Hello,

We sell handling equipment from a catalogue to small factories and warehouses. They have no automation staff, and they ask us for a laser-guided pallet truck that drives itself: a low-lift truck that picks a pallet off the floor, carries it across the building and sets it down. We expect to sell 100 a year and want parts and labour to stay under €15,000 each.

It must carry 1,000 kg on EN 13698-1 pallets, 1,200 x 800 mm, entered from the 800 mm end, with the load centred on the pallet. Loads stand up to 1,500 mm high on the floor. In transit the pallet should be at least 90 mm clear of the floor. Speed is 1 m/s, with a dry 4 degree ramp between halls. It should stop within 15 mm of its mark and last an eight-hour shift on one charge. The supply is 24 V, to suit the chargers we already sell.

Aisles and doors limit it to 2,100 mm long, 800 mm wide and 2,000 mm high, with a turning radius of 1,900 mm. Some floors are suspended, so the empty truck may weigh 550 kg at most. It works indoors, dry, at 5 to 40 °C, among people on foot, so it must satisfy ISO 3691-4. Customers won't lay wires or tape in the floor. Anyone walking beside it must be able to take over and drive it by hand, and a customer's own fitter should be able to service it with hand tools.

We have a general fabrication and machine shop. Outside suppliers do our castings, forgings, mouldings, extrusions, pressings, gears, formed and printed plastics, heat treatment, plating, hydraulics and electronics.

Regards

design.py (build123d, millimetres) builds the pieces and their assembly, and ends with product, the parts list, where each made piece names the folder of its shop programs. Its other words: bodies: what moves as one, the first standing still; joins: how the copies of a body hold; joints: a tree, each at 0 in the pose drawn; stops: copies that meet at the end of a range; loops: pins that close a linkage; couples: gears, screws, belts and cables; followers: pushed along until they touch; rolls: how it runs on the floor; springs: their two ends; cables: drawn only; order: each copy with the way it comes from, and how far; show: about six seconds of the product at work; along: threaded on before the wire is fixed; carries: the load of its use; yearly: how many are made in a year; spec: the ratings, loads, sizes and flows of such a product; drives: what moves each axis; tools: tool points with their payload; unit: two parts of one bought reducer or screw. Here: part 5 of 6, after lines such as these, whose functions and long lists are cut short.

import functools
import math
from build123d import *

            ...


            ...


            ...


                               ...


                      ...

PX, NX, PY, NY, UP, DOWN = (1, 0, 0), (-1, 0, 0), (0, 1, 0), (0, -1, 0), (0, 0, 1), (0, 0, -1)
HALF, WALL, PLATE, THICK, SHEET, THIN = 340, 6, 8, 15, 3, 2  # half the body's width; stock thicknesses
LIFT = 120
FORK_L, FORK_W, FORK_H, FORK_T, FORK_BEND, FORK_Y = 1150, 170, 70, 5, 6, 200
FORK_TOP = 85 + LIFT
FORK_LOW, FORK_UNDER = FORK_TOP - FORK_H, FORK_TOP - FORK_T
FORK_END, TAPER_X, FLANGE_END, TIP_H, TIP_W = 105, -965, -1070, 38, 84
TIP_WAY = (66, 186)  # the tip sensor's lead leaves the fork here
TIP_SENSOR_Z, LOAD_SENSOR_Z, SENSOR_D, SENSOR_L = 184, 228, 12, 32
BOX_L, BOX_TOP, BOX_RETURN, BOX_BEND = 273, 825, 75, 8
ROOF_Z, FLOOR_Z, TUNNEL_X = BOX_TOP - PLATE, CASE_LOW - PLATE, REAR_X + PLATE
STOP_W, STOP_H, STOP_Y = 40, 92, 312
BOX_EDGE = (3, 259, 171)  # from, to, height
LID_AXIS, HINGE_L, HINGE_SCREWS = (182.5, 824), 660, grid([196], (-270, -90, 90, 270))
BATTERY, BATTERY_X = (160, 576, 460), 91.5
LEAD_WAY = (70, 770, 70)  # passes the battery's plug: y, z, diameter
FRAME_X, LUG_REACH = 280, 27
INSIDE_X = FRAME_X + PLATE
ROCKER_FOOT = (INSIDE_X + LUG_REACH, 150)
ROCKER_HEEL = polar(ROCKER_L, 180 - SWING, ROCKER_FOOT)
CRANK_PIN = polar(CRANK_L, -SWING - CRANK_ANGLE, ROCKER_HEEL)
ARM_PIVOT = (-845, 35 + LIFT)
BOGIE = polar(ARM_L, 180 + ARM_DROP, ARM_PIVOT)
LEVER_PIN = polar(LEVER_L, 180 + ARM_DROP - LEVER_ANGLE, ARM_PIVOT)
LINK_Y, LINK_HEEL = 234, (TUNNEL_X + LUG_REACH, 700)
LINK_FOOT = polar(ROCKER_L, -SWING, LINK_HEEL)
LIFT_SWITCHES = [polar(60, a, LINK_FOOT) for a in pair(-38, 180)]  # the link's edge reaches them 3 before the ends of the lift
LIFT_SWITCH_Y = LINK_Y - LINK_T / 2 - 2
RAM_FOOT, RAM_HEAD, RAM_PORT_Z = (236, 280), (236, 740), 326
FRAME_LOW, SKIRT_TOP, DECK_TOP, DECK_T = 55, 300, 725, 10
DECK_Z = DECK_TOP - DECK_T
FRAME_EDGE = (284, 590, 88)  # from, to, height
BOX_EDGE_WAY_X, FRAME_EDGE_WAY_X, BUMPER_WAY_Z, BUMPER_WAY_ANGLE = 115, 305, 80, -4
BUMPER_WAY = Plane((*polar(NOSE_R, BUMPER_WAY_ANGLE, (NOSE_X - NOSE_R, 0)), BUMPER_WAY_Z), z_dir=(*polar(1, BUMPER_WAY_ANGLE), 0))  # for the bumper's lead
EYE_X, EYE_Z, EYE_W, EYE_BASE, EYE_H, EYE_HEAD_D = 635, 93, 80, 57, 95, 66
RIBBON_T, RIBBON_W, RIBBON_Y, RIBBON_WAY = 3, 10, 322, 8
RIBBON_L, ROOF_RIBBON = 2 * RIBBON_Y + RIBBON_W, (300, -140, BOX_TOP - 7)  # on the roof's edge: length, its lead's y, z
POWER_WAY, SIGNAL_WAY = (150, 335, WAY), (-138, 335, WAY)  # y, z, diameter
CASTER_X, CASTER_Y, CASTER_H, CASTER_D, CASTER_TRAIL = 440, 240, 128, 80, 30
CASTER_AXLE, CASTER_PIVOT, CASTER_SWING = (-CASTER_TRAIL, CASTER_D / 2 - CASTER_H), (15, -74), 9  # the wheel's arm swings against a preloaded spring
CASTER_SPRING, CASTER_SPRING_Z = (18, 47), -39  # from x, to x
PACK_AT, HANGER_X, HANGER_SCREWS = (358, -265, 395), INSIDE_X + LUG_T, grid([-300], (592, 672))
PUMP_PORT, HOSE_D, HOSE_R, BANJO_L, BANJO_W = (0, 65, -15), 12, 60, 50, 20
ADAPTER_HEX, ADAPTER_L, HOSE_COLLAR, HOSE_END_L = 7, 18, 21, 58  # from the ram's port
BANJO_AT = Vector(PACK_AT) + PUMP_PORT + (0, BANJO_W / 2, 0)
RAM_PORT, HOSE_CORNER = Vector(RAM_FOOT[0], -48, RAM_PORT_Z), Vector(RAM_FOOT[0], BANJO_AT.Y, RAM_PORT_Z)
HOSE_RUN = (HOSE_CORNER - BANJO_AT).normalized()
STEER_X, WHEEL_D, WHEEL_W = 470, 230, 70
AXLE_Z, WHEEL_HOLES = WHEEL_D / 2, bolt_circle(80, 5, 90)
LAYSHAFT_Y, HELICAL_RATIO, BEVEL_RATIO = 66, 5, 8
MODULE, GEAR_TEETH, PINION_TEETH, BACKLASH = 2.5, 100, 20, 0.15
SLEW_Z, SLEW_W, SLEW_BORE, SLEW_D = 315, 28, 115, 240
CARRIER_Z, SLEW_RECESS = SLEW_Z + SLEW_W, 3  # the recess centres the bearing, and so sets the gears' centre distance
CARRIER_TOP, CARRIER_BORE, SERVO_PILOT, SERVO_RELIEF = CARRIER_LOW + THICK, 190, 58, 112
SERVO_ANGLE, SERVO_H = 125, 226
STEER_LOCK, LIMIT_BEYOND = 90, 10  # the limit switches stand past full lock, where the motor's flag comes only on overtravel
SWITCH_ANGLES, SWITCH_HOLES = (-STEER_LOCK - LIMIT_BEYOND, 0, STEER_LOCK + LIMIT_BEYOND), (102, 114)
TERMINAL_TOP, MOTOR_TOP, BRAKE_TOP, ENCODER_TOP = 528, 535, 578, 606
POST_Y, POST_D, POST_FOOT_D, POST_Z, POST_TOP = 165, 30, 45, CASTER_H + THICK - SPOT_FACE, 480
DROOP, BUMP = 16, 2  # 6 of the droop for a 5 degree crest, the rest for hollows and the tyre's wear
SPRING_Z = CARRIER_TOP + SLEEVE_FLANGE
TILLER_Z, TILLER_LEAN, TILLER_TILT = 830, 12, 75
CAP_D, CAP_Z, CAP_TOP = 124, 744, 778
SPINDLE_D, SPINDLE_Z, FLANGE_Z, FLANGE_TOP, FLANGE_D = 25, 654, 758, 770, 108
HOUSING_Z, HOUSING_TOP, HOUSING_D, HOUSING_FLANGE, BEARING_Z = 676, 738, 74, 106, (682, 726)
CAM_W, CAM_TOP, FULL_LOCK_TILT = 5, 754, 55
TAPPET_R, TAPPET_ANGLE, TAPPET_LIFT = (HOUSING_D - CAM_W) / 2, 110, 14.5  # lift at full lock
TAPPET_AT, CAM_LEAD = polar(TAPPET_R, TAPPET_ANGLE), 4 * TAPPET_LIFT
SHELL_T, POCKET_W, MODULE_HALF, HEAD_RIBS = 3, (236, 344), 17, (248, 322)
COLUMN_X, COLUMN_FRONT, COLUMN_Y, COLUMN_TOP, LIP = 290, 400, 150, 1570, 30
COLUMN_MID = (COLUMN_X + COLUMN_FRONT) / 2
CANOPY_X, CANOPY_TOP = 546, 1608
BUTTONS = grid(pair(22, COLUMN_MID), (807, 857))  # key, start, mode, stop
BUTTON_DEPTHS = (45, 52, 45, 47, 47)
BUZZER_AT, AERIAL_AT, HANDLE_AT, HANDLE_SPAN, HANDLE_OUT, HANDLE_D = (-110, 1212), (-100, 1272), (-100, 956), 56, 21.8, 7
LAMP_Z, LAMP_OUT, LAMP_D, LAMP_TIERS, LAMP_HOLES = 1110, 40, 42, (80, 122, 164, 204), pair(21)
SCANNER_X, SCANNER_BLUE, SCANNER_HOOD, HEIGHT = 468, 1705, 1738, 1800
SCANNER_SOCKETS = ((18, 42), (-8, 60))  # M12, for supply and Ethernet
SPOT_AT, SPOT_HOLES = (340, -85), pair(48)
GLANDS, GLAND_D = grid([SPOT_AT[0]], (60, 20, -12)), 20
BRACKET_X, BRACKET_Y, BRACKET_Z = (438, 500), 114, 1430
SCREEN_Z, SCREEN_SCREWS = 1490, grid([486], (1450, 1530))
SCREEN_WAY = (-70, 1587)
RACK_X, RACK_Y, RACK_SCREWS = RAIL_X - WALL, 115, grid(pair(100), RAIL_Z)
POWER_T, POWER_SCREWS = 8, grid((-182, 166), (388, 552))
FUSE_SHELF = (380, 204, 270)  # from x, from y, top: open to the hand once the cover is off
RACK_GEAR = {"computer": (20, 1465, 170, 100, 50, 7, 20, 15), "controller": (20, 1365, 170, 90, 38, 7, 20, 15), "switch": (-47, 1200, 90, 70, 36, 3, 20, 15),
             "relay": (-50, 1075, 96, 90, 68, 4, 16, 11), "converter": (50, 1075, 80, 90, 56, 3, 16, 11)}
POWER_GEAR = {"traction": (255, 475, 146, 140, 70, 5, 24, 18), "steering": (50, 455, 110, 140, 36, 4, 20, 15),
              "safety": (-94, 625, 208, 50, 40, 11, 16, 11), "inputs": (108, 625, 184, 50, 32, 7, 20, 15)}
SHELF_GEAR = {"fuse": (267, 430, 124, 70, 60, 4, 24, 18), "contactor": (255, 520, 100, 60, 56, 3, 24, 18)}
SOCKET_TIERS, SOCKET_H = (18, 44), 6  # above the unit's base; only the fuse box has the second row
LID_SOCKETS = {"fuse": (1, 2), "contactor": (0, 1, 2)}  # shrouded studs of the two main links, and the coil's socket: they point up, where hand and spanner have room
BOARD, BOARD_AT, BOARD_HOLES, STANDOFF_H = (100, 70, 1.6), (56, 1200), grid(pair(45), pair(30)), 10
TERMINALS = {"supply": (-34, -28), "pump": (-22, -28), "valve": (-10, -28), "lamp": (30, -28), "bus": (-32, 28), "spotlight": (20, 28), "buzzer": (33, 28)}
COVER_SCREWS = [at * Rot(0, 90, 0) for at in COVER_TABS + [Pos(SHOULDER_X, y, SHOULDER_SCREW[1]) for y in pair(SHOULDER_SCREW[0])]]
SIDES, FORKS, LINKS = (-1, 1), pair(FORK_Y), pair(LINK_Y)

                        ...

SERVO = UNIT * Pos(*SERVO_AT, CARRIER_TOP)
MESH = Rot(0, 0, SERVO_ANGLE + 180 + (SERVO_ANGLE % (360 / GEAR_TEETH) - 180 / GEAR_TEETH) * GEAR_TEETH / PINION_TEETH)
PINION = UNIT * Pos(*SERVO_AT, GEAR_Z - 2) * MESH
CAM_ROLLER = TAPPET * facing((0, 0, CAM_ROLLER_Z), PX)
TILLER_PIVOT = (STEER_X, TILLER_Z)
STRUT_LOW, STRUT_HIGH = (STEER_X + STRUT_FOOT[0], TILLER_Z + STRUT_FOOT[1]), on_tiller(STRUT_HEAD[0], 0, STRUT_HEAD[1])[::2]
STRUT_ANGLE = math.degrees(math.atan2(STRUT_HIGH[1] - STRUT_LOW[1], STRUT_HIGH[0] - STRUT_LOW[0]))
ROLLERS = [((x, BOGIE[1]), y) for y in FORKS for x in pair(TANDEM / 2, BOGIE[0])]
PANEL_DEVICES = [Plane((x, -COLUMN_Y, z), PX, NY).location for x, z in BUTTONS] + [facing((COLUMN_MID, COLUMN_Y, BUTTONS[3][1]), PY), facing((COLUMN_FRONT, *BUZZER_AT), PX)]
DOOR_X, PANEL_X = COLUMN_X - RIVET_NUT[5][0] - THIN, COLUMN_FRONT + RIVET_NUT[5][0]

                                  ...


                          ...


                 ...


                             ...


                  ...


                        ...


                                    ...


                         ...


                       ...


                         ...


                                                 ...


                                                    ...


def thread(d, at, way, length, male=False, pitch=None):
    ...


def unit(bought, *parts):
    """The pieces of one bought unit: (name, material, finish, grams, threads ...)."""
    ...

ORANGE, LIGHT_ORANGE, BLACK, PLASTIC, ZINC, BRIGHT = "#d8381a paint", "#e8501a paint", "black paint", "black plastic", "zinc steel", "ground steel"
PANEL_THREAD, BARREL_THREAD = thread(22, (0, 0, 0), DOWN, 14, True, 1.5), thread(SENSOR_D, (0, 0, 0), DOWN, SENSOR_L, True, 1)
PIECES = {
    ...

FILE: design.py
    **unit("LED tower lamp 24 V 3 W, three colours, wall foot", ("Lamp base", "ABS", "white plastic", 150),
           ("Green lamp", "PC", "#8cf03c plastic", 35), ("Amber lamp", "PC", "#f0b428 plastic", 35), ("Red lamp", "PC", "#b01828 plastic", 35)),
    **unit("Wi-Fi aerial with elbow and M8 stud", ("Aerial", "ABS", PLASTIC, 30, thread(8, (0, 0, 0), PX, 14, True))),
    **unit("key switch 22 mm, 24 V 10 A, with clip-on contacts", ("Key switch", "PA6", PLASTIC, 36, PANEL_THREAD), ("Key contacts", "PA6", "grey plastic", 20)),
    **unit("push button 22 mm, lit 24 V, with clip-on contacts, 2 NO", ("Start button", "PA6", "#b8f0a0 plastic", 15, PANEL_THREAD), ("Start contacts", "PA6", "grey plastic", 30)),
    **unit("selector switch 22 mm, 24 V, hand and automatic, with clip-on contacts, 1 NO and 1 NC", ("Mode switch", "PA6", PLASTIC, 19, PANEL_THREAD), ("Mode contacts", "PA6", "grey plastic", 20)),
    **unit("emergency stop button 22 mm, 30 mm head, twist release, 24 V, with clip-on contacts, 2 NC", ("Stop button", "PA6", "#b01828 plastic", 23, PANEL_THREAD), ("Stop contacts", "PA6", "grey plastic", 28)),
    **unit("panel buzzer 22 mm, 24 V 0.5 W", ("Buzzer", "PA6", PLASTIC, 20, PANEL_THREAD)),
    **unit("fanless navigation computer 24 V 25 W", ("Navigation computer", "aluminium", "dark grey paint", 1100)),
    **unit("CAN vehicle controller 24 V 6 W", ("Vehicle controller", "aluminium", "aluminium", 600)),
    **unit("Wi-Fi client with two Ethernet ports, 24 V 5 W", ("Network unit", "aluminium", "grey paint", 250)),
    **unit("two-channel safety relay 24 V 3 W, monitored manual reset", ("Safety relay", "PA6", "yellow plastic", 280)),
    **unit("CAN safety controller 24 V 6 W, PL d: five 8.2 k edge inputs, OSSD, contact and reset inputs, speed and direction monitor, six two-channel outputs of 2 A", ("Safety controller", "PBT", "yellow plastic", 520)),
    **unit("isolated DC converter 24 V to 24 V, 8 A", ("Converter", "aluminium", "aluminium", 480)),
    **unit("traction motor controller 24 V, 250 A peak, with two-channel safe torque off and precharge", ("Traction controller", "aluminium", BLACK, 1900)),
    **unit("servo drive 24 V, 60 A peak, with two-channel safe torque off, precharge and brake terminals", ("Steering drive", "aluminium", BLACK, 600)),
    **unit("main contactor 24 V 250 A, 400 A for a minute, with mirror contact", ("Main contactor", "PBT", PLASTIC, 450)),
    **unit("fuse box 24 V, with a 160 A main fuse and a 10 A control fuse on its battery bar, fuses of 63 and 30 A on its switched bar, and the minus bar", ("Fuse box", "PBT", "grey plastic", 240)),
    **unit("CAN input module 24 V 2 W", ("Input module", "PBT", PLASTIC, 320)),
}

BODIES = {
    "frame": one("Skirt"),
    "rockers": one("Torque tube") + each("Rocker", 1, 2) + each("Pivot bush", 1, 8) + each("Rod bush", 3, 4),
    "load frame": one("Front wall", "Rear wall", "Box floor", "Box roof", "Near box side", "Far box side", "Box back", "Battery case", "Battery", "Hinge fixed leaf", "Battery grommet", "Battery lead tie", "Sensor lead tie", "Roof contact ribbon")
    + [c for name in ("Fork", "Fork nose", "Ram head lug", "Pallet stop", "Box contact strip", "Case wall", "Case rib", "Battery clamp", "Thrust screw", "Thrust nut", "Tie screw") for c in each(name, 1, 2)]
    + [c for name in ("Fork stiffener", "Pivot block", "Heel plate", "Heel gusset", "Clamp screw", "Small screw") for c in each(name, 1, 4)]
    + each("Lead grommet", 2, 3) + each("Pivot lug", 5, 8) + each("Photo sensor", 1, 3) + each("Sensor nut", 1, 3)
    + each("Pivot bush", 17, 20) + each("Pivot shim", 1, 2) + each("Pivot pin", 1, 5) + each("Keeper screw", 1, 5) + each("Hole plug", 1, 4),
    "lid": one("Battery lid", "Hinge moving leaf"),
    "ram barrel": one("Ram barrel", "Hose adapter", "Hose end", "Hose nut"),
    "ram rod": one("Ram rod"),
    "carrier": one("Drive plate", "Slewing bearing outer", "Steering gearbox", "Steering motor") + each("Guide sleeve", 1, 2) + each("Sleeve nut", 1, 2) + each("Guide bush", 1, 4)
    + each("Bearing screw", 1, 12) + each("Flange screw", 9, 12) + each("Steering switch", 1, 3) + each("Sensor screw", 1, 6),
    "drive unit": one("Gearbox housing", "Gearbox seal", "Steering gear", "Slewing bearing inner", "Traction stator", "Traction brake", "Traction encoder")
    + each("Gearbox bearing", 1, 2) + each("Motor screw", 1, 6) + each("Gear screw", 1, 6) + each("Gearbox screw", 1, 4),
    "drive wheel": one("Gearbox output", "Wheel rim", "Wheel tyre") + each("Wheel screw", 1, 5),
    "layshaft": one("Gearbox layshaft"),
    "traction rotor": one("Traction rotor", "Gearbox input"),
    "steering pinion": one("Steering shaft", "Steering pinion", "Pinion key", "Pinion washer", "Pinion screw"),
    "tiller base": one("Tiller spindle", "Spindle circlip", "Angle sensor rotor", "Set screw", "Tiller cap", "Strut dowel", "Stop pin", "Tappet bush")
    + [c for name in ("Tiller cheek", "Tiller bush", "Tiller bearing inner", "Trim screw") for c in each(name, 1, 2)],
    "tiller": each("Tiller side", 1, 2) + one("Tiller web", "Tiller head", "Tiller lid", "Tiller switches", "Belly button", "Horn key", "Tiller pin", "Strut pin", "Heel pin", "Tiller lobe")
    + each("Throttle wing", 1, 2) + each("Lift key", 1, 2) + each("Strut spacer", 1, 2) + each("Head screw", 1, 3) + each("Head washer", 1, 3) + each("Lid screw", 1, 6) + each("Lobe screw", 1, 2) + each("Rod shim", 9) + each("Rod circlip", 5),
    "tappet": one("Tappet", "Tappet pin"),
    "tappet roller": one("Tappet roller", "Tappet roller bush"),
    "strut rod": one("Gas spring rod"),
    "strut tube": one("Gas spring tube"),
    "scanner head": one("Scanner head"),
}
JOINS = [  # welds are MAG fillets; the bogie stubs are plug welded, and the lid's hinge is spot welded
    *joined("weld", "Bulkhead-1", each("Bulkhead rib", 1, 2) + each("Pivot lug", 1, 4) + each("Link lug", 1, 4) + each("Ram foot lug", 1, 2) + each("Deck pad", 1, 2)),
    *joined("weld", "Skirt-1", one("Bulkhead", "Fuse shelf", "Scanner cradle", "Scanner guard") + each("Bumper shelf", 1, 2) + each("Side deck", 1, 2) + each("Cover tab", 1, 2) + each("Deck pad", 1, 2)),
    *[join for n in (1, 2) for join in joined("weld", f"Bumper shelf-{n}", one("Bumper apron", "Scanner cradle") + each("Edge stop", n))],
    *joined("weld", "Front wall-1", one("Box floor", "Near box side", "Far box side") + each("Fork", 1, 2) + each("Heel plate", 1, 4) + each("Pallet stop", 1, 2)),
    *joined("weld", "Box floor-1", one("Near box side", "Far box side") + each("Heel plate", 1, 4) + each("Heel gusset", 1, 4)),
    *joined("weld", "Rear wall-1", one("Box floor", "Box roof", "Near box side", "Far box side") + each("Pivot lug", 5, 8) + each("Ram head lug", 1, 2)),
    *joined("weld", "Box roof-1", one("Near box side", "Far box side") + each("Ram head lug", 1, 2)),
    *joined("weld", "Box back-1", one("Near box side", "Far box side", "Box roof")),
    *joined("weld", "Battery case-1", each("Case wall", 1, 2) + each("Case rib", 1, 2)),
    *joined("weld", "Battery lid-1", one("Hinge moving leaf")),
    *joined("weld", "Torque tube-1", each("Rocker", 1, 2)),
    *joined("weld", "Tiller spindle-1", each("Tiller cheek", 1, 2)),
    *joined("weld", "Tiller web-1", each("Tiller side", 1, 2)),
    *joined("weld", "Deck-1", each("Swivel stop", 1, 2)),
    *joined("weld", "Column-1", one("Column foot", "Canopy") + each("Column rail", 1, 2)),
    *joined("weld", "Canopy-1", each("Canopy end", 1, 2) + one("Canopy rib")),
    *joined("glue", "Skirt-1", each("Frame contact strip", 1, 2)),
    *joined("glue", "Bulkhead-1", each("Side contact ribbon", 1, 2)), ["Deck contact ribbon-1", "Deck-1", "glue"], ["Roof contact ribbon-1", "Box roof-1", "glue"],
    ["Bumper edge-1", "Bumper apron-1", "glue"], ["Box contact strip-1", "Near box side-1", "glue"], ["Box contact strip-2", "Far box side-1", "glue"],
    ["Battery-1", "Battery case-1", "rests"], *joined("press", "Tiller side-1", one("Strut pin", "Heel pin", "Tiller pin")), ["Tappet pin-1", "Tappet-1", "press"], ["Tappet roller bush-1", "Tappet roller-1", "press"],
    ["Spindle circlip-1", "Tiller spindle-1", "snap"], ["Battery grommet-1", "Rear wall-1", "snap"], ["Rod circlip-5", "Tiller pin-1", "snap"],
    ["Plug grommet-1", "Canopy rib-1", "snap"], ["Lead grommet-2", "Heel gusset-2", "snap"], ["Lead grommet-3", "Heel gusset-3", "snap"],
    *joined("stake", "Column-1", each("Rivet nut", 1, 10) + each("Small rivet nut", 1, 2)),
    *joined("stake", "Canopy-1", each("Rivet nut", 11, 12)),
    *joined("snap", "Bulkhead-1", each("Wall grommet", 1, 3)),
    *joined("snap", "Skirt-1", one("Lead grommet") + each("Hole plug", 5, 6)),
    *joined("press", "Tiller spindle-1", each("Tiller bearing inner", 1, 2) + one("Stop pin", "Tappet bush")),
    *joined("press", "Tiller housing-1", each("Tiller bearing outer", 1, 2)),
    *joined("snap", "Far box side-1", each("Hole plug", 1, 4)),
    *[[f"Rod pin-{k}", lug, "press"] for k, lug in enumerate(some("Rod cheek", 2, 5, 4, 7), 1)],
    *[[f"Rod circlip-{k}", f"Rod pin-{k}", "snap"] for k in range(1, 5)],
]
LID_OPEN = 117  # it leans on the door's handle, past centre
JOINTS = [
    slide("suspension", "frame", "carrier", [STEER_X, 0, CARRIER_Z], UP, [-DROOP, BUMP], holds_by="load"),
    hinge("steering", "carrier", "drive unit", [STEER_X, 0, SLEW_Z], UP, range=[-STEER_LOCK, STEER_LOCK]),
    hinge("travel", "drive unit", "drive wheel", [STEER_X, 0, AXLE_Z]),
    hinge("layshaft", "drive unit", "layshaft", [STEER_X, LAYSHAFT_Y, 250], UP),
    hinge("traction rotor", "drive unit", "traction rotor", [STEER_X, 0, CARRIER_Z], UP),
    hinge("steering pinion", "carrier", "steering pinion", list(PINION.position), UP),
    hinge("ram pivot", "frame", "ram barrel", spot(RAM_FOOT)),
    slide("lift", "ram barrel", "ram rod", spot(RAM_HEAD), UP, [-LIFT, 0]),
    hinge("rocker foot", "frame", "rockers", spot(ROCKER_FOOT)),
    hinge("rocker heel", "rockers", "load frame", spot(ROCKER_HEEL)),
    hinge("lid", "load frame", "lid", spot(LID_AXIS), range=[0, LID_OPEN], holds_by="hand"),
    hinge("tiller swivel", "frame", "tiller base", [STEER_X, 0, DECK_TOP], UP, range=[-90, 90], after={"tiller tilt": FULL_LOCK_TILT}, holds_by=one("Tappet roller", "Tiller housing")),
    slide("tappet", "tiller base", "tappet", [STEER_X + TAPPET_AT[0], TAPPET_AT[1], FLANGE_TOP], UP, [-0.2, TAPPET_LIFT + 0.5], after={"tiller tilt": FULL_LOCK_TILT}),
    hinge("tappet roller", "tappet", "tappet roller", list(CAM_ROLLER.position), list(CAM_ROLLER.z_axis.direction)),
    hinge("tiller tilt", "tiller base", "tiller", spot(TILLER_PIVOT), range=[0, TILLER_TILT], holds_by="hand"),  # let go, it is pushed upright by the gas spring
    hinge("strut pivot", "tiller base", "strut rod", spot(STRUT_LOW)),
    slide("strut", "strut rod", "strut tube", spot(STRUT_HIGH), [cos(STRUT_ANGLE), 0, sin(STRUT_ANGLE)], [-38, 2]),
    hinge("scanner", "frame", "scanner head", [SCANNER_X, 0, SCANNER_HOOD], UP),
]
LOOPS = [{"between": ["ram rod", "load frame"], "at": spot(RAM_HEAD), "axis": PY}, {"between": ["strut tube", "tiller"], "at": spot(STRUT_HIGH), "axis": PY}]
WHEELS, FORK_GEAR, LINK_STEPS, CASTER_STOPS, CASTER_SPRINGS = [["travel", "Wheel tyre-1"]], [], [], [], []

for n, (side, s) in enumerate((("near", -1), ("far", 1)), 1):  # each side's fork, linkage and caster
    y, a, b = s * FORK_Y, 2 * n - 1, 2 * n
    BODIES |= {
        f"{side} link": each("Upper link", n) + each("Pivot bush", 5 + 4 * n, 8 + 4 * n),
        f"{side} rod": each("Push rod", n) + each("Rod cheek", 4 * n - 3, 4 * n) + some("Rod pin", n, n + 2) + some("Rod circlip", n, n + 2) + some("Rod shim", a, b, a + 4, b + 4),
        f"{side} arm": [f"{name}-{n}" for name in ("Arm hub", "Arm lever", "Arm pin", "Spring pin")] + each("Arm plate", a, b) + each("Rod bush", n) + each("Pivot bush", 20 + a, 20 + b),
        f"{side} bogie": [c for name in ("Bogie plate", "Bogie stub", "Roller axle") for c in each(name, a, b)]
        + [c for name in ("Axle screw", "Roller bearing inner", "Roller shim") for c in each(name, 4 * n - 3, 4 * n)],
        f"{side} caster": each("Caster fork", n) + each("Caster spring", n),
        f"{side} caster arm": each("Caster arm", n),
        f"{side} caster wheel": each("Caster wheel", n),
    }
    JOINS += [
        *joined("weld", f"Fork-{n}", each("Fork nose", n) + each("Fork stiffener", a, b) + each("Pivot block", a, b) + each("Heel plate", a, b) + each("Heel gusset", a, b)),
        *joined("weld", f"Push rod-{n}", each("Rod cheek", 4 * n - 3, 4 * n)),
        *joined("weld", f"Arm hub-{n}", each("Arm lever", n) + each("Arm plate", a, b)),
        *joined("weld", f"Deck pad-{n}", each("Cover stay", n) + each("Link lug", a, b)),
        *joined("press", f"Rocker-{n}", each("Pivot bush", 4 * n - 3, 4 * n) + each("Rod bush", n + 2)),
        *joined("press", f"Upper link-{n}", each("Pivot bush", 5 + 4 * n, 8 + 4 * n)),
        *joined("press", f"Guide sleeve-{n}", each("Guide bush", a, b)),
        *joined("press", f"Tiller cheek-{n}", each("Tiller bush", n) + one("Strut dowel")),
        [f"Rod bush-{n}", f"Arm lever-{n}", "press"], [f"Spring pin-{n}", f"Arm hub-{n}", "press"], [f"Spring pin-{n}", f"Arm pin-{n}", "press"],
    ]
    JOINTS += [
        hinge(f"{side} link", "frame", f"{side} link", spot(LINK_FOOT, s * LINK_Y)),
        hinge(f"{side} rod", "rockers", f"{side} rod", spot(CRANK_PIN, y)),
        hinge(f"{side} arm", "load frame", f"{side} arm", spot(ARM_PIVOT, y)),
        hinge(f"{side} bogie", f"{side} arm", f"{side} bogie", spot(BOGIE, y)),  # the floor keeps it level
        hinge(f"{side} caster", "frame", f"{side} caster", [CASTER_X, s * CASTER_Y, CASTER_H], UP),
        hinge(f"{side} caster arm", f"{side} caster", f"{side} caster arm", on_caster(n, *CASTER_PIVOT), range=[0, CASTER_SWING]),
        hinge(f"{side} caster wheel", f"{side} caster arm", f"{side} caster wheel", on_caster(n, *CASTER_AXLE)),
    ]
    LOOPS += [{"between": [f"{side} link", "load frame"], "at": spot(LINK_HEEL, s * LINK_Y), "axis": PY}, {"between": [f"{side} rod", f"{side} arm"], "at": spot(LEVER_PIN, y), "axis": PY}]
    CASTER_STOPS += [{"joint": f"{side} caster arm", "at": at, "between": [f"Caster arm-{n}", f"Caster fork-{n}"]} for at in (0, CASTER_SWING)]
    CASTER_SPRINGS.append({"copy": f"Caster spring-{n}", "from": [f"{side} caster arm", on_caster(n, CASTER_SPRING[0], CASTER_SPRING_Z)], "to": [f"{side} caster", on_caster(n, CASTER_SPRING[1], CASTER_SPRING_Z)]})
    WHEELS.append([f"{side} caster wheel", f"Caster wheel-{n}"])
    for k in (a, b):
        BODIES[f"roller {k}"] = [f"Roller core-{k}", f"Roller tread-{k}", *each("Roller bearing outer", 2 * k - 1, 2 * k)]
        JOINTS.append(hinge(f"roller {k}", f"{side} bogie", f"roller {k}", spot(*ROLLERS[k - 1])))
        WHEELS.append([f"roller {k}", f"Roller tread-{k}"])
        JOINS += [[f"Bogie stub-{k}", f"Bogie plate-{k}", "weld"], [f"Pivot bush-{16 + k}", f"Pivot block-{k}", "press"], [f"Pivot bush-{20 + k}", f"Arm plate-{k}", "press"],
                  *joined("weld", f"Heel gusset-{k}", [f"Heel plate-{k}", f"Fork stiffener-{k}"]),
                  *joined("press", f"Roller core-{k}", each("Roller bearing outer", 2 * k - 1, 2 * k))]
        FORK_GEAR += [
            group(f"bogie side {k}", put(f"Bogie plate-{k}"), put(f"Bogie stub-{k}", PY)),
            group(f"roller {k}", put([f"Roller core-{k}", f"Roller tread-{k}"]),
                  put([f"Roller bearing {part}-{2 * k - 1}" for part in ("inner", "outer")], NY, 30), put(f"Roller axle-{k}", PY, 90),  # each bearing is pressed by its outer ring
                  put([f"Roller bearing {part}-{2 * k}" for part in ("inner", "outer")], PY, 30), put(f"Roller shim-{2 * k - 1}", NY, 20), put(f"Roller shim-{2 * k}", PY, 20))]
    FORK_GEAR += [
        group(f"{side} rod", put(f"Push rod-{n}"), put(some("Rod cheek", 4 * n - 3, 4 * n - 1), NY), put(some("Rod cheek", 4 * n - 2, 4 * n), PY)),
        group(f"{side} running gear", put(f"Arm hub-{n}"), put(f"Arm lever-{n}", PY, 90), put(f"Arm plate-{a}", NY), put(f"Arm plate-{b}", PY),
              put(f"Rod bush-{n}", PY, 90), led(f"Pivot bush-{20 + a}", (0, 25, 0), (0, 0, -60)), led(f"Pivot bush-{20 + b}", (0, -25, 0), (0, 0, -60)),
              led(f"@bogie side {a}", (0, 25, 0), (0, 0, -60)), led(f"@bogie side {b}", (0, -25, 0), (0, 0, -60)), put(f"@roller {a}", DOWN, 90), put(f"@roller {b}", DOWN, 90),
              put(each("Axle screw", 4 * n - 3, 4 * n - 2), NY), put(each("Axle screw", 4 * n - 1, 4 * n), PY),
              put(f"@{side} rod"), put(each("Rod shim", a, b)), put(f"Rod pin-{n}", (0, -s, 0), 110), put(f"Rod circlip-{n}", (0, s, 0)))]
    LINK_STEPS += [
        group(f"{side} link", put(f"Upper link-{n}"), put(some("Pivot bush", 5 + 4 * n, 7 + 4 * n), NY), put(some("Pivot bush", 6 + 4 * n, 8 + 4 * n), PY)),
        put(f"Pivot pin-{n}", PY, 200) if s > 0 else led(f"Pivot pin-{n}", (0, 70, 0), (0, 0, -120)), keeper(n, 150),
        put(f"@{side} running gear", DOWN, 100), led(f"Arm pin-{n}", (0, 240 * s, 0)), put(f"Spring pin-{n}", DOWN, 200),
        put(each("Rod shim", a + 4, b + 4), DOWN, 200), led(f"Rod pin-{n + 2}", (0, -80 * s, 0), (0, 0, -200)), led(f"Rod circlip-{n + 2}", (0, 20 * s, 0), (0, 0, -200)),
        put(f"@{side} link", PX, 150), put(f"Pivot pin-{n + 2}", PY, 170) if s > 0 else led(f"Pivot pin-{n + 2}", (0, 70, 0), (0, 0, -20), (220, 0, 0)), keeper(n + 2, 200)]

ORDER = [
    put("Bulkhead-1"), put(each("Bulkhead rib", 1, 2) + each("Pivot lug", 1, 4) + each("Link lug", 1, 4), PX), put(each("Ram foot lug", 1, 2), NX),
    put("Skirt-1", PX, 150), put(each("Side deck", 1, 2), DOWN, 100), led("Fuse shelf-1", (0, 0, 60), (280, 0, 0)),
    put(each("Deck pad", 1, 2)), put(each("Cover stay", 1, 2)), put(each("Cover tab", 1, 2), UP, 480),
    put("Scanner cradle-1", PX, 100), put(each("Bumper shelf", 1, 2), PX, 150), put("Bumper apron-1", DOWN), put(each("Edge stop", 1, 2), DOWN), put("Scanner guard-1", PX, 80),
    put(each("Wall grommet", 1, 3) + each("Side contact ribbon", 1, 2), NX, 90), led("Lead grommet-1", (20, 0, 0), (0, 0, -60)),
    put(["Battery lead tie-2", "Sensor lead tie-2"], NX, 90), put(each("Tie screw", 3, 4), NX, 90), *[led(copy, (0, 0, -60), (300, 0, 0)) for copy in ("Motor lead tie-1", "Tie screw-5")],
    *FORK_GEAR,
    group("rockers", put("Torque tube-1"), put("Rocker-1", NY), put("Rocker-2", PY), put(some("Pivot bush", 1, 3, 5, 7) + each("Rod bush", 3), NY), put(some("Pivot bush", 2, 4, 6, 8) + each("Rod bush", 4), PY)),
    group("load frame", put("Front wall-1"), put(each("Fork", 1, 2), DOWN, 90), put(each("Fork stiffener", 1, 4) + each("Pivot block", 1, 4) + each("Fork nose", 1, 2), DOWN, 90),
          put(each("Heel plate", 1, 4), PX, 120), put(each("Heel gusset", 1, 4), PX, 120), put("Box floor-1", PX, 200), put("Rear wall-1", PX), put(each("Pivot lug", 5, 8) + each("Ram head lug", 1, 2), PX),
          put("Near box side-1", NY, 100), put("Far box side-1", PY, 100), put("Box back-1", PX), put("Box roof-1"), put(each("Pallet stop", 1, 2), DOWN, 100),
          led(some("Pivot bush", 17, 19), (0, 25, 0), (0, 0, -60)), led(some("Pivot bush", 18, 20), (0, -25, 0), (0, 0, -60)), put(each("Photo sensor", 1, 3), NX),
          led(each("Sensor nut", 1, 3), (35, 0, 0), (0, 0, -110)), led(each("Lead grommet", 2, 3), (20, 0, 0), (0, 0, -80)),
          put(one("Battery grommet", "Battery lead tie", "Sensor lead tie", "Roof contact ribbon"), PX, 100), put(each("Tie screw", 1, 2), PX, 100),
          put("@rockers", DOWN, 120), put(each("Pivot shim", 1, 2), DOWN, 120), *LINK_STEPS,
          led(one("Ram barrel", "Ram rod"), (0, 0, -60), (220, 0, 0)),
          put("Pivot pin-5", PY, 400), keeper(5, 60), led("Hose adapter-1", (0, -20, 0), (120, 0, 0))),
    *[put([f"Caster {part}-{n}" for part in ("plate", "fork", "arm", "spring", "wheel")], DOWN, 140) for n in (1, 2)], put(each("Caster screw", 1, 8), DOWN, 150),
    put(each("Toe guard", 1, 2), DOWN, 140), put(each("Toe guard screw", 1, 4), DOWN, 150), led("Obstacle scanner-1", (-90, 0, 0), (0, 0, -200)), put(each("Cradle screw", 1, 4), DOWN, 110),
    group("power plate", put("Power plate-1"), put(one("Traction controller", "Steering drive", "Safety controller", "Input module"), PX), put(each("Ear screw", 11, 18), PX, 90)),
    put("@power plate", PX, 400), put(each("Plate screw", 1, 4), PX, 400), put(each("Lift switch", 1, 2), NY), put(each("Sensor nut", 4, 5), NY),
    group("power unit", put(one("Pump manifold", "Pump motor", "Oil tank")), put(each("Flange screw", 1, 4), DOWN, 180), put(each("Flange screw", 5, 8), UP, 170),
          put("Pump hanger-1", NX), put(each("Pump screw", 1, 2), NX)),
    put("@load frame", NX, 250), put(each("Pivot shim", 3, 4), DOWN, 130), put(each("Pivot shim", 5, 8), PX, 250), led(each("Pivot shim", 9, 10), (0, 0, -50), (-40, 0, 0), (0, 0, -200)),
    led("Pivot pin-6", (0, 70, 0), (0, 0, -180)), put("Pivot pin-7", PY, 200), led("Pivot pin-8", (0, 70, 0), (0, 0, 220)), put("Pivot pin-9", PY, 170), put("Pivot pin-10", PY, 400),
    *[led(f"Keeper screw-{k}", (40, 0, 0), (0, y, 0), (0, 0, -160)) for k, y in ((6, FORK_Y), (7, -FORK_Y))],
    keeper(8, 250), keeper(9, 250), keeper(10, 250), put(each("Hole plug", 1, 6), PY),
    put(each("Guide post", 1, 2), UP, 600), put(each("Post washer", 1, 2), DOWN, 160), put(each("Post screw", 1, 2), DOWN, 160),
    *[group(f"sleeve {n}", put(f"Guide sleeve-{n}"), put(f"Guide bush-{2 * n - 1}", DOWN), put(f"Guide bush-{2 * n}")) for n in (1, 2)],
    group("steering servo", put(one("Steering gearbox", "Steering motor", "Steering shaft")), put("Pinion key-1", tuple((MESH * Pos(1, 0, 0)).position)),
          put("Steering pinion-1", DOWN), put("Pinion washer-1", DOWN), put("Pinion screw-1", DOWN)),
    group("gearbox", put(one("Gearbox housing", "Gearbox input", "Gearbox layshaft", "Gearbox output", "Gearbox seal") + each("Gearbox bearing", 1, 2)),
          put(one("Wheel rim", "Wheel tyre"), NY, 160), put(each("Wheel screw", 1, 5), NY, 160)),
    group("drive unit", put("Drive plate-1"), put("@sleeve 1", UP, 80), put("@sleeve 2", UP, 180), put(each("Sleeve nut", 1, 2), DOWN),
          put(one("Slewing bearing inner", "Slewing bearing outer"), DOWN), put(each("Bearing screw", 1, 12), DOWN), put("Steering gear-1", DOWN), put(each("Gear screw", 1, 6), DOWN),
          put("@gearbox", DOWN), put(each("Gearbox screw", 1, 4), DOWN, 320),
          put(one("Traction stator", "Traction rotor", "Traction brake", "Traction encoder"), UP, 180), put(each("Motor screw", 1, 6), UP, 300),
          put("@steering servo", UP, 340), put(each("Flange screw", 9, 12), UP, 270), put(each("Steering switch", 1, 3), UP, 260), put(each("Sensor screw", 1, 6), UP, 270)),
    put("@drive unit", UP, 840), put(each("Suspension spring", 1, 2), UP, 480), put(each("Spring cap", 1, 2), UP, 370), put(each("Cap screw", 1, 2), UP, 380),
    group("control plate", put("Control plate-1"), put(one("Navigation computer", "Vehicle controller", "Network unit", "Safety relay", "Converter") + each("Standoff", 1, 4), NX),
          put(each("Ear screw", 1, 10), NX, 90), put("Output board-1", NX, 80), put(each("Board screw", 1, 4), NX, 80)),
    group("door", put("Column door-1"), put(one("Door handle", "Aerial"), NX), put(each("Small screw", 5, 6) + one("Aerial nut"), PX)),
    group("column", put("Column-1"), put("Column rail-1", DOWN, 320), put("Column rail-2"), put("Column foot-1", DOWN), put("Canopy rib-1"), put("Canopy-1"), put("Canopy end-1", NX), put("Canopy end-2", PX),
          put(each("Rivet nut", 1, 6), NX), put(each("Rivet nut", 7, 10), PX, 160), put(each("Rivet nut", 11, 12) + each("Cable gland", 1, 3)), put(each("Small rivet nut", 1, 2), NY),
          led(each("Gland nut", 1, 3), (0, 0, -50), (-80, 0, 0)), put(each("Bonding screw", 1, 2), NY), led(each("Bonding nut", 1, 2), (0, 50, 0), (-120, 0, 0)),
          put(one("Key switch", "Start button", "Mode switch", "Stop button"), NY), put("Stop button-2", PY), put("Buzzer-1", PX, 200),
          led(each("Panel nut", 1, 4), (0, 60, 0), (-110, 0, 0)), led("Panel nut-5", (0, -60, 0), (-110, 0, 0)), led("Panel nut-6", (-50, 0, 0), (0, 40, 0), (-80, 0, 0)),
          led(one("Key contacts", "Start contacts", "Mode contacts", "Stop contacts"), (0, 30, 0), (-110, 0, 0)), led("Stop contacts-2", (0, -30, 0), (-110, 0, 0)),
          put("@control plate", NX, 110), put(each("Panel screw", 13, 16), NX, 110), led("Plug grommet-1", (20, 0, 0), (0, 0, -60), (160, 0, 0)),
          put(one("Lamp base", "Green lamp", "Amber lamp", "Red lamp"), NY), put(each("Lamp screw", 1, 2), NY, 80),
          put(one("Scanner base", "Scanner hood", "Scanner head")), put("Screen bracket-1", DOWN), put(each("Scanner screw", 1, 4), DOWN, 200),
          put(one("Touchscreen", "Screen glass"), PX, 90), put(each("Panel screw", 17, 18), NY), put(each("Panel screw", 19, 20), PY),
          put(one("Spotlight", "Spotlight lens"), UP, 200), put(each("Panel screw", 11, 12), UP, 210),
          put("Service panel-1", PX, 160), put(each("Panel screw", 7, 10), PX, 160), put("@door", NX), put(each("Panel screw", 1, 6), NX)),
    group("tappet roller", put("Tappet roller-1"), put("Tappet roller bush-1", OUTWARD := tuple(CAM_ROLLER.z_axis.direction), 20)),
    group("tappet", put("Tappet-1"), put("@tappet roller", DOWN, 20), put("Tappet pin-1", OUTWARD, 20)),
    group("clevis", put("Tiller spindle-1"), put(each("Tiller cheek", 1, 2)), put(one("Stop pin", "Tappet bush"), UP, 130), put("@tappet", UP, 140), put("Tiller cap-1", UP, 130), put(each("Trim screw", 1, 2), UP, 130),
          put("Tiller bush-1", NY, 70), put("Tiller bush-2", PY, 70), put(one("Gas spring rod", "Gas spring tube"), PX, 70), put("Strut dowel-1", NY, 90)),
    group("tiller arm", put("Tiller web-1"), put("Tiller side-1", NY), put("Tiller side-2", PY), put("Tiller lobe-1", PY), put(each("Lobe screw", 1, 2), PY), put("Heel pin-1", NY)),
    group("tiller head", put("Tiller head-1"), put(one("Tiller switches", "Belly button", "Horn key") + each("Lift key", 1, 2) + each("Throttle wing", 1, 2), FORWARD := (cos(TILLER_LEAN), 0, -sin(TILLER_LEAN)), 110),
          put("Tiller lid-1", FORWARD), put(each("Lid screw", 1, 6), FORWARD)),
    group("deck", put("Deck-1"), put(each("Swivel stop", 1, 2)), put("Deck contact ribbon-1", NX), put("Tiller housing-1", DOWN), put(each("Housing screw", 1, 4)),
          put(["Tiller bearing inner-1", "Tiller bearing outer-1"], DOWN), put(["Tiller bearing inner-2", "Tiller bearing outer-2"]), put("@clevis", UP, 100), put("Spindle circlip-1", DOWN),
          put(one("Angle sensor", "Angle sensor rotor"), DOWN), put(each("Angle sensor screw", 1, 2), DOWN), put("Set screw-1", PX),
          put("@tiller arm", NX, 240), put(each("Strut spacer", 1, 2), PX), put(one("Tiller pin", "Strut pin"), NY, 80), put("Rod shim-9", PY), put("Rod circlip-5", PY),
          put("@tiller head", (sin(TILLER_LEAN), 0, cos(TILLER_LEAN)), 80), *[put(each(name, 1, 3), tuple(-v for v in FORWARD)) for name in ("Head washer", "Head screw")],
          put("@column", NX, 280), put(each("Column screw", 1, 4), DOWN, 90)),
    put("@deck", UP, 200), put(each("Deck screw", 1, 4)),
    led("@power unit", (115, 0, 0), (0, 0, 97), (300, 0, 0)), put(each("Hanger screw", 1, 2), PX, 420),
    *[led(copy, (0, 90, 0), (0, 0, 70), (350, 0, 0)) for copy in ("Hose banjo-1", "Banjo bolt-1")], led(one("Hose end", "Hose nut"), (0, -12, 0), (0, 0, 80), (-140, 0, 0), (0, 0, 450)),
    *[led(copy, (0, 0, 80), (280, 0, 0)) for copy in ("Fuse box-1", "Main contactor-1", each("Ear screw", 19, 22))],
    group("battery", put("Battery case-1"), put(each("Case rib", 1, 2), PX, 110), put("Case wall-1", NX), put("Case wall-2", PX), put("Battery-1", UP, 560)),
    *[group(f"clamp {n}", put(f"Battery clamp-{n}"), put(f"Thrust screw-{n}", DOWN)) for n in (1, 2)],
    put("@battery", UP, 600), put("@clamp 1", UP, 120), put("@clamp 2", UP, 120), put(each("Clamp screw", 1, 4), NX, 220), put(each("Thrust nut", 1, 2), UP, 90),
    group("lid", put("Battery lid-1"), put(one("Hinge fixed leaf", "Hinge moving leaf"), DOWN)), put("@lid"), put(each("Small screw", 1, 4)),
    put("Bumper edge-1", PX, 100), put(one("Frame contact strip", "Box contact strip"), NY), put(["Frame contact strip-2", "Box contact strip-2"], PY),
    put("Cover-1", PX, 320), *[put(f"Cover {name}-{k}", tuple(at.z_axis.direction)) for k, at in enumerate(COVER_SCREWS, 1) for name in ("washer", "screw")],
]


# ---------------------------------------------------------------- harness
# Only the ties at the moving loops are drawn; the fixed runs are tied to each other every 150
def cable(d, *way, radius=0):
    """Straight runs, bent at this radius or at 3.2 diameters. A body's name starts the run that it holds; from one run to the next the cable hangs free."""
    runs, through = [("frame", [])], []
    for item in way:
        runs.append((item, [])) if isinstance(item, str) else runs[-1][1].append(Vector(item))
    for body, corners in [run for run in runs if run[1]]:
        legs = [(b - a).normalized() for a, b in zip(corners, corners[1:])]
        through.append((body, corners[0], legs[0]))
        for p, a, b in zip(corners[1:], legs, legs[1:]):
            back = max(radius, 3.2 * d) * tan(a.get_angle(b) / 2)
            through += [(body, p - a * back, a), (body, p + b * back, b)]
        through.append((body, corners[-1], legs[-1]))
    through = [t for t, after in zip(through, through[1:] + [None]) if not after or (after[1] - t[1]).dot(t[2]) > 0.5]
    return {"d": d, "finish": "black rubber", "through": [[body, [round(v, 2) for v in p], [round(v, 4) for v in leg]] for body, p, leg in through]}


BAY_X, RACK_LANE, FRONT_LANE, UNDER_DECK = INSIDE_X + POWER_T + SOCKET_TIERS[0], RACK_X - SOCKET_TIERS[0], 315, DECK_Z - 22  # where the runs lie
LIFT_LANES, FLOOR_LANE, STAY_LANE, TWIST_Z = (TUNNEL_X + 6, FRAME_X - 6), CASTER_H + THICK + 3, DECK_Z - WALL - 7.5, ENCODER_TOP + 22


def socket(name, k, end, out=24, row=0):
    """The k-th socket, counted toward +y, on the top (1) or bottom (-1) of a piece of control gear, and the corner in front of it. On the shelf the top is toward +x."""
    y, middle, _, high, _, count, pitch, _ = (RACK_GEAR | POWER_GEAR | SHELF_GEAR)[name]
    y, along = y + (k - (count - 1) / 2) * pitch, [middle + end * (high / 2 + step) for step in (0, out)]
    if name in SHELF_GEAR:
        return [(x, y, FUSE_SHELF[2] + SOCKET_TIERS[row]) for x in along]
    return [(RACK_LANE if name in RACK_GEAR else BAY_X, y, z) for z in along]


def lid_socket(name, k, z):
    """The k-th socket on the lid of the fuse box or the contactor, and the corner at this height above it."""
    y, x, _, _, deep, count, pitch, _ = SHELF_GEAR[name]
    return [(x, y + (k - (count - 1) / 2) * pitch, at) for at in (FUSE_SHELF[2] + deep + SOCKET_H, z)]


def branch(k, x, z):
    """From the fuse box's upper row toward the bulkhead, and up."""
    start = socket("fuse", k, -1, row=1)[0]
    return [start, (x, *start[1:]), (x, start[1], z)]


def between_modules(k, z):
    """Along the power plate at this height, up between the input module and the safety controller, and over into the latter."""
    x, y, (plug, corner) = BAY_X - 9, 12 + 5 * k, socket("safety", 10 - k, 1, 14 + 5 * k)
    return [(x, 150, z), (x, y, z), (x, y, corner[2]), corner, plug]


def terminal(name, x=FRONT_LANE):
    """A plug on the output board, and the corner in front of it."""
    u, v = TERMINALS[name]
    return [(at, BOARD_AT[0] - u, BOARD_AT[1] + v) for at in (RACK_X - STANDOFF_H - BOARD[2], x)]


def behind(k, y, dz=0):
    """The back of the k-th button, and a corner across the column from it."""
    x, side, z = (PANEL_DEVICES[k] * Pos(0, 0, -BUTTON_DEPTHS[k])).position
    return [(x, side, z + dz), (x, y, z + dz)]


def over_lift(k, y):
    """Up the rear wall, over to the bulkhead in a loop that takes up the lift, and on to the safety controller."""
    lane, low, top, (near, far) = SIGNAL_WAY[0] - 10 + 5 * k, 268 + 5 * k, 590, LIFT_LANES
    return [(near, y, low), (near, lane, low), (near, lane, top), (far - 4, lane, top), (far - 4, lane, top - 16),
            "frame", (far, lane, 425), (far, lane, 400), (far - 12, lane, 365), (far - 12, lane, SIGNAL_WAY[1]), (BAY_X, lane, SIGNAL_WAY[1]), (BAY_X, lane, 400), *into("safety", 2 + k, -1, 50)]


def battery_lead(k, dy):
    """From the plug down the rear wall, in a hanging loop that takes up the lift, and up the bulkhead to the fuse box."""
    (y0, z0, _), (y1, z1, _), near, far = LEAD_WAY, POWER_WAY, TUNNEL_X + 8.5, FRAME_X - 8.5
    return ["load frame", *[(x, y0 + dy, z) for x, z in ((BATTERY_X + 25, z0), (216, z0), (216, 715), (near, 675), (near, 630))],
            "frame", *[(x, y1 + dy, z) for x, z in ((210, 280), (210, 210), (far, 210), (far, 260), (256, 298), (256, z1), (322 - dy, z1))], *into("fuse", k, -1, 73 + dy)]


def from_floor(k, z): return [*[(x, -118 + 6 * k, at) for x, at in ((BAY_X + 18, z), (BAY_X + 18, 310), (BAY_X, 350), (BAY_X, 400))], *into("safety", 7 + k, -1, 50)]
def from_nose(k): return [(586 + 8 * k, -116, FLOOR_LANE), (558 + 4 * k, -192 - 5 * k, FLOOR_LANE), (390 - 4 * k, -192 - 5 * k, FLOOR_LANE), *from_floor(1 - k, FLOOR_LANE)]
def down_column(x, y, k): return [(x, y, UNDER_DECK), *into("safety", k, 1, 30)]
def into(*where): return socket(*where)[::-1]
def on_pump(x, y, z): return tuple(Vector(PACK_AT) + (x, y, z))


CABLES = [
    # battery plus and minus, 25 mm2; main fuse to contactor, and back to the switched bar; minus and switched plus to the traction controller
    *[cable(9, *battery_lead(k, dy)) for k, dy in enumerate(pair(5))],
    *[cable(9, *lid_socket("fuse", k, 415), *lid_socket("contactor", k, 415)[::-1], radius=40) for k in LID_SOCKETS["fuse"]],
    *[cable(9, *socket("fuse", k, -1, 81), socket("traction", k + 1, -1)[0]) for k in (2, 3)],
    # pump plus and minus, 10 mm2, and its pressure hose, listed with the cables
    *[cable(7, *branch(k, BAY_X + 27, 384 + up), (BAY_X + 27, 165 + up, 384 + up), (BAY_X + 27, 165 + up, 560 + up), (BAY_X + 27, -178 + up, 560 + up),
            on_pump(x, 87 + up, 165 + up), on_pump(x, 0, 165 + up), on_pump(x, 0, 135)) for k, x, up in ((0, 62, 0), (1, 80, 9))],
    cable(HOSE_D, BANJO_AT + HOSE_RUN * BANJO_L, HOSE_CORNER, HOSE_CORNER + (0, HOSE_R + 1, 0),
          "ram barrel", RAM_PORT - (0, HOSE_END_L + 2, 0), RAM_PORT - (0, HOSE_END_L, 0), radius=HOSE_R),
    # traction motor's three phases, 16 mm2, and its brake and encoder, which go on to the safety controller: over the steering axis, then in a free loop to their tie
    *[cable(7, "drive unit", (STEER_X - 72, dy, TERMINAL_TOP), (STEER_X - 72, dy, TWIST_Z), (STEER_X, dy, TWIST_Z),
            "frame", (STEER_X + 5 - dy, 140, 650), (440 - dy, 215, STAY_LANE), (440 - dy, 292 - dy, STAY_LANE), (440 - dy, 292 - dy, 573), *into("traction", k, 1, 28)) for k, dy in ((4, -9), (3, 0), (2, 9))],
    cable(4, "drive unit", (STEER_X - 40, 0, BRAKE_TOP + 16), (STEER_X - 56, 0, BRAKE_TOP + 16), (STEER_X - 56, 0, TWIST_Z - 7), (STEER_X, 0, TWIST_Z - 7),
          "frame", (STEER_X - 12, 140, 643), (423, 215, STAY_LANE), (423, 274, STAY_LANE), (423, 274, 578), (BAY_X - 9, 200, 578), *between_modules(2, 578)),
    # steering drive: two-core supply, and motor with brake and encoder
    cable(8, *branch(2, BAY_X + 14, 357)[:2], (BAY_X + 14, 240, 357), *into("steering", 3, -1, 28)),
    cable(12, *socket("steering", 0, 1), (330, 20, 580), "carrier", *[tuple((SERVO * Pos(x, y, SERVO_H + z)).position) for x, y, z in ((-12, -43, 60), (0, 0, 60), (0, 0, 0))], radius=42),
    # safety controller: contactor's coil and mirror contact; key feed, safe torque off and bus to each drive; bus to the input module
    cable(4, *lid_socket("contactor", 0, 392), (358, 208, 370), (BAY_X - 9, 178, 370), (BAY_X - 9, 178, 563), *between_modules(0, 563)),
    cable(4, *socket("traction", 0, 1, 25), *between_modules(1, 570)),
    cable(4, *socket("steering", 1, 1, 35), (BAY_X, 22, 590), (BAY_X, 22, 679), *into("safety", 7, 1, 29)),
    cable(4, *socket("inputs", 0, 1, 34), *into("safety", 6, 1, 34)),
    # steering centre and limit switches
    *[cable(4, "carrier", *[(*polar(93, a, (STEER_X, 0)), at) for at in (CARRIER_TOP + 12, z)], *[(x, y, z) for x, y in way], (352, lane, z), (352, lane, 430),
            "frame", (358, lane, 540), (352, lane, 584), *into("inputs", k, -1, 16))
      for k, (a, (z, way, lane)) in enumerate(zip(SWITCH_ANGLES, ((398, [(400, -50)], 40), (392, [(535, -72), (420, -72)], 52), (392, [(385, 64)], 64))))],

    # lift switches, tiller angle sensor and tiller
    *[cable(4, (x, LIFT_SWITCH_Y - SENSOR_L, z), (x, y, z), *[(x, y, 677)] * (k < 6), *into("inputs", k, 1, 27)) for (x, z), k, y in zip(LIFT_SWITCHES, (5, 6), (148, 168))],
    cable(4, (STEER_X - HOUSING_D / 2, 0, HOUSING_Z - 7), (400, 0, HOUSING_Z - 7), *into("inputs", 2, 1, 19)),
    cable(5, "tiller", *[on_tiller(-20, y, w) for y, w in ((0, POCKET_W[0] + 0.3), (0, 210), (15, 188), (-15, 148), (15, 108), (0, 86), (0, 74))],  # slack for the tilt
          "tiller base", (STEER_X - 18, 0, TILLER_Z), (STEER_X - 18, 0, 804), (STEER_X, 0, CAP_TOP), (STEER_X, 0, CAP_Z),
          "frame", (STEER_X, 0, SPINDLE_Z + 8), (STEER_X, 0, 644), (400, -50, 644), (360, -110, 676), *into("safety", 1, 1, 26)),
    # fork tip sensors, load sensor and the box's contact strips
    *[cable(4, "load frame", (SENSOR_L + 1 - FORK_L, s * FORK_Y, TIP_SENSOR_Z), (-1102, s * FORK_Y, TIP_SENSOR_Z),
            *[(x, s * (FORK_Y - y), FORK_UNDER - 6) for x, y in ((-1096, 58), (FLANGE_END, 71), (0, 71))],
            *[(x, s * (FORK_Y - TIP_WAY[0]), TIP_WAY[1]) for x in (60, 135)], *[(x, s * 100, FLOOR_Z - 10) for x in (170, LIFT_LANES[0])], *over_lift(k, s * 100)) for k, s in ((1, -1), (3, 1))],
    cable(4, "load frame", (SENSOR_L + 1, 0, LOAD_SENSOR_Z), (70, 0, LOAD_SENSOR_Z), (150, -70, FLOOR_Z - 10), (LIFT_LANES[0], -70, FLOOR_Z - 10), *over_lift(2, -70)),
    *[cable(4, "load frame", (BOX_EDGE_WAY_X, s * HALF, BOX_EDGE[2]), (BOX_EDGE_WAY_X, s * 315, BOX_EDGE[2]), (LIFT_LANES[0], s * 315, BOX_EDGE[2]), *over_lift(k, s * 315)) for k, s in ((0, -1), (4, 1))],
    # the frame's contact strips, bumper and obstacle scanner
    *[cable(4, (FRAME_EDGE_WAY_X, s * HALF, FRAME_EDGE[2]), (FRAME_EDGE_WAY_X, -103 + 50 * s, FRAME_EDGE[2]), *from_floor(k, FRAME_EDGE[2])) for s, k in ((-1, 2), (1, 3))],
    cable(4, BUMPER_WAY.offset(59).origin, BUMPER_WAY.offset(-22).origin, *from_nose(1)),
    cable(4, *[(EYE_X - 32, -y, EYE_Z + 40) for y in (EYE_W / 2, 64)], *from_nose(0)),
    # the contact ribbons, in series with the strips: each frame strip to its side's ribbon, the far one on to the deck's, and the near box strip to the roof's
    *[cable(3, *[(x, s * y, FRAME_EDGE[2]) for x, y in ((FRAME_EDGE_WAY_X - 4, HALF), (FRAME_EDGE_WAY_X - 4, RIBBON_Y), (FRAME_X, RIBBON_Y))]) for s in SIDES],
    cable(3, *[(FRAME_X - RIBBON_T / 2, RIBBON_Y - y, DECK_Z - z) for y, z in ((RIBBON_W / 2, 20), (25, 20), (25, 0))]),
    cable(3, "load frame", (BOX_EDGE_WAY_X + 4, -HALF, BOX_EDGE[2]), (BOX_EDGE_WAY_X + 4, -324, BOX_EDGE[2]), (LIFT_LANES[0], -328, BOX_EDGE[2]), (LIFT_LANES[0], -328, ROOF_Z - 10),
          (LIFT_LANES[0] + 20, ROOF_RIBBON[1], ROOF_Z - 2), (BOX_L, ROOF_RIBBON[1], ROOF_Z - 2)),
    # up the column: control supply from ahead of the contactor through the key, and the bus
    cable(5, *branch(3, BAY_X + 19, 384), (BAY_X + 19, 138, 384), (BAY_X + 19, 138, UNDER_DECK), (BUTTONS[0][0], 62, UNDER_DECK), *behind(0, 62, -4)[::-1]),
    cable(5, *behind(0, 34, 4), (BUTTONS[0][0], 34, 960), *into("converter", 0, -1)),
    cable(6, *socket("inputs", 1, 1, 42), (328, 0, UNDER_DECK + 2), (328, 0, 780), (334, 0, 810), (334, 0, 1238), *into("controller", 2, -1, 54)),
    # start and both stop buttons to the safety relay; its two contacts with the control supply, the mode switch and start's second contact down to the safety controller
    *[cable(4, *behind(button, y, dz), (behind(button, y)[1][0], y, 960), *into("relay", k, -1)) for button, k, y, dz in ((3, 0, -74, 0), (4, 1, -58, 0), (1, 2, -42, 8))],
    cable(5, socket("relay", 3, -1)[0], *down_column(RACK_LANE, -26, 3)),
    cable(4, *behind(2, -55), *down_column(BUTTONS[2][0], -55, 2)),
    cable(4, *behind(1, -64, -8), (335, -64, 815), (335, -64, DECK_Z - 13), *into("safety", 0, 1, 52)),
    # converter to relay, board and controller; controller to computer and board; computer to network unit and aerial
    cable(5, *socket("converter", 0, 1, 18), *into("relay", 3, 1, 18)),
    cable(4, *socket("converter", 1, 1, 14), (338, terminal("supply")[0][1], 1146), *terminal("supply", 338)[::-1]),
    cable(5, *socket("converter", 2, 1, 18), (RACK_LANE, 128, 1138), (RACK_LANE, 128, 1246), *into("controller", 5, -1, 74)),
    cable(6, *socket("controller", 6, -1, 64), (RACK_LANE, 122, 1256), (RACK_LANE, 122, 1579), *into("computer", 6, 1, 64)),
    cable(4, *terminal("bus", 338), (338, 66, 1246), *into("controller", 4, -1, 54)),
    cable(5, *socket("switch", 0, 1, 340), *into("computer", 1, 1, 60)),
    cable(3, (DOOR_X + 14, *AERIAL_AT), (330, *AERIAL_AT), *into("switch", 1, 1, 37)),
    # navigation scanner's supply and Ethernet, and the touchscreen
    *[cable(6, (SCANNER_X - 72, y, CANOPY_TOP + z), (SCANNER_X - 86, y, CANOPY_TOP + z), (*at, CANOPY_TOP + z), (*at, COLUMN_TOP), *into("computer", k, 1))
      for (y, z), at, k in zip(SCANNER_SOCKETS, GLANDS, (5, 3))],
    cable(6, *[(x, SCREEN_WAY[0], z) for x, z in ((BRACKET_X[1] + 15, SCREEN_Z - 84), (BRACKET_X[1] + 15, 1392), (492, 1372), (458, 1372), (426, 1410))],
          (426, *SCREEN_WAY), (374, *SCREEN_WAY), *into("computer", 2, 1, 72)),
    # outputs: spotlight, buzzer and tower lamp; pump contactor and lowering valve, each by way of the safety controller
    cable(6, *terminal("spotlight"), (FRONT_LANE, 36, 1540), (*GLANDS[2], 1580), (*GLANDS[2], CANOPY_TOP + 40), (SPOT_AT[0], SPOT_AT[1] + 36, CANOPY_TOP + 40)),
    cable(4, *terminal("buzzer", 320), (320, *BUZZER_AT), (COLUMN_FRONT - 40, *BUZZER_AT)),
    cable(5, *terminal("lamp"), (FRONT_LANE, -70, 1150), (COLUMN_MID, -115, LAMP_Z), (COLUMN_MID, -COLUMN_Y, LAMP_Z)),
    *[cable(4, *terminal(name, 312), (312, terminal(name)[0][1], 1000), (338, y + 70, 930), (338, y + 70, 790), (344, y, 750), *down_column(344, y, k))
      for name, y, k in (("pump", -10, 5), ("valve", -22, 4))],
    cable(4, *socket("safety", 0, -1, 18), on_pump(114, 91, 187), on_pump(114, 0, 187), on_pump(114, 0, 112), on_pump(92, 0, 112)),
    cable(4, *socket("safety", 1, -1, 18), on_pump(122, 107, 187), on_pump(132, 20, 120), on_pump(132, -22, 5), on_pump(109, -22, 5)),
]

product = {
    "name": "Laser-guided pallet truck",
    "yearly": 100,
    "pieces": PIECES,
    "bodies": BODIES,
    "joins": JOINS,
    "joints": JOINTS,
    "loops": LOOPS,
    "stops": [
        {"joint": "suspension", "at": -DROOP, "between": ["Guide sleeve-1", "Guide post-1"]}, {"joint": "suspension", "at": BUMP, "between": ["Guide sleeve-1", "Spring cap-1"]},
        {"joint": "lid", "at": 0, "between": ["Battery lid-1", "Front wall-1"]}, {"joint": "lid", "at": LID_OPEN, "between": ["Battery lid-1", "Door handle-1"]},
        {"joint": "tiller tilt", "at": 0, "between": ["Heel pin-1", "Tiller cheek-1"]}, {"joint": "tiller tilt", "at": TILLER_TILT, "between": ["Tiller web-1", "Tiller cheek-1"]},
        {"joint": "tiller swivel", "at": 90, "between": ["Stop pin-1", "Swivel stop-1"]}, {"joint": "tiller swivel", "at": -90, "between": ["Stop pin-1", "Swivel stop-2"]},
        {"joint": "lift", "at": 0, "between": ["Ram rod-1", "Ram barrel-1"]}, {"joint": "lift", "at": -LIFT, "between": ["Ram rod-1", "Ram barrel-1"]}, *CASTER_STOPS],
    "followers": [{"joint": "tappet", "between": ["Tappet roller-1", "Tiller housing-1"], "toward": -1}],
    "couples": [
        {"follows": "steering pinion", "drive": "steering", "ratio": -GEAR_TEETH / PINION_TEETH, "between": one("Steering pinion", "Steering gear")},
        {"follows": "layshaft", "drive": "travel", "ratio": BEVEL_RATIO, "between": one("Gearbox layshaft", "Gearbox output"), "unit": True},
        {"follows": "traction rotor", "drive": "layshaft", "ratio": -HELICAL_RATIO, "between": one("Gearbox input", "Gearbox layshaft"), "unit": True}],
    "springs": [{"copy": f"Suspension spring-{n}", "from": ["carrier", [STEER_X, y, SPRING_Z]], "to": ["frame", [STEER_X, y, POST_TOP]]} for n, y in enumerate(pair(POST_Y), 1)] + CASTER_SPRINGS,
    "rolls": {"along": PX, "wheels": WHEELS, "driven_by": "travel"},
    "drives": [
        {"joint": "travel", "by": one("Traction stator", "Traction rotor"), "rated": 160, "peak": 400, "speed": 498, "brake": True},  # 4.3 N m x 40 x 0.93; 1 m/s
        {"joint": "steering", "by": one("Steering gearbox", "Steering shaft"), "rated": 230, "peak": 460, "speed": 90, "brake": True},  # 1.27 N m x 200 x 0.9
        {"joint": "lift", "by": one("Ram barrel", "Ram rod"), "rated": 15000, "peak": 16300, "speed": 30, "brake": True},  # 120 and 130 bar; the brake is the pump's check valve
        {"joint": "scanner", "by": one("Scanner hood", "Scanner head"), "rated": 0.02, "peak": 0.05, "speed": 2880}],
    "tools": [{"on": "Fork-1", "at": [-STOP_W - 600, 0, FORK_TOP], "payload_kg": 1000}],  # the pallet's middle; it lies on both forks
    "carries": [{"on": each("Fork", 1, 2), "newtons": 9810}],
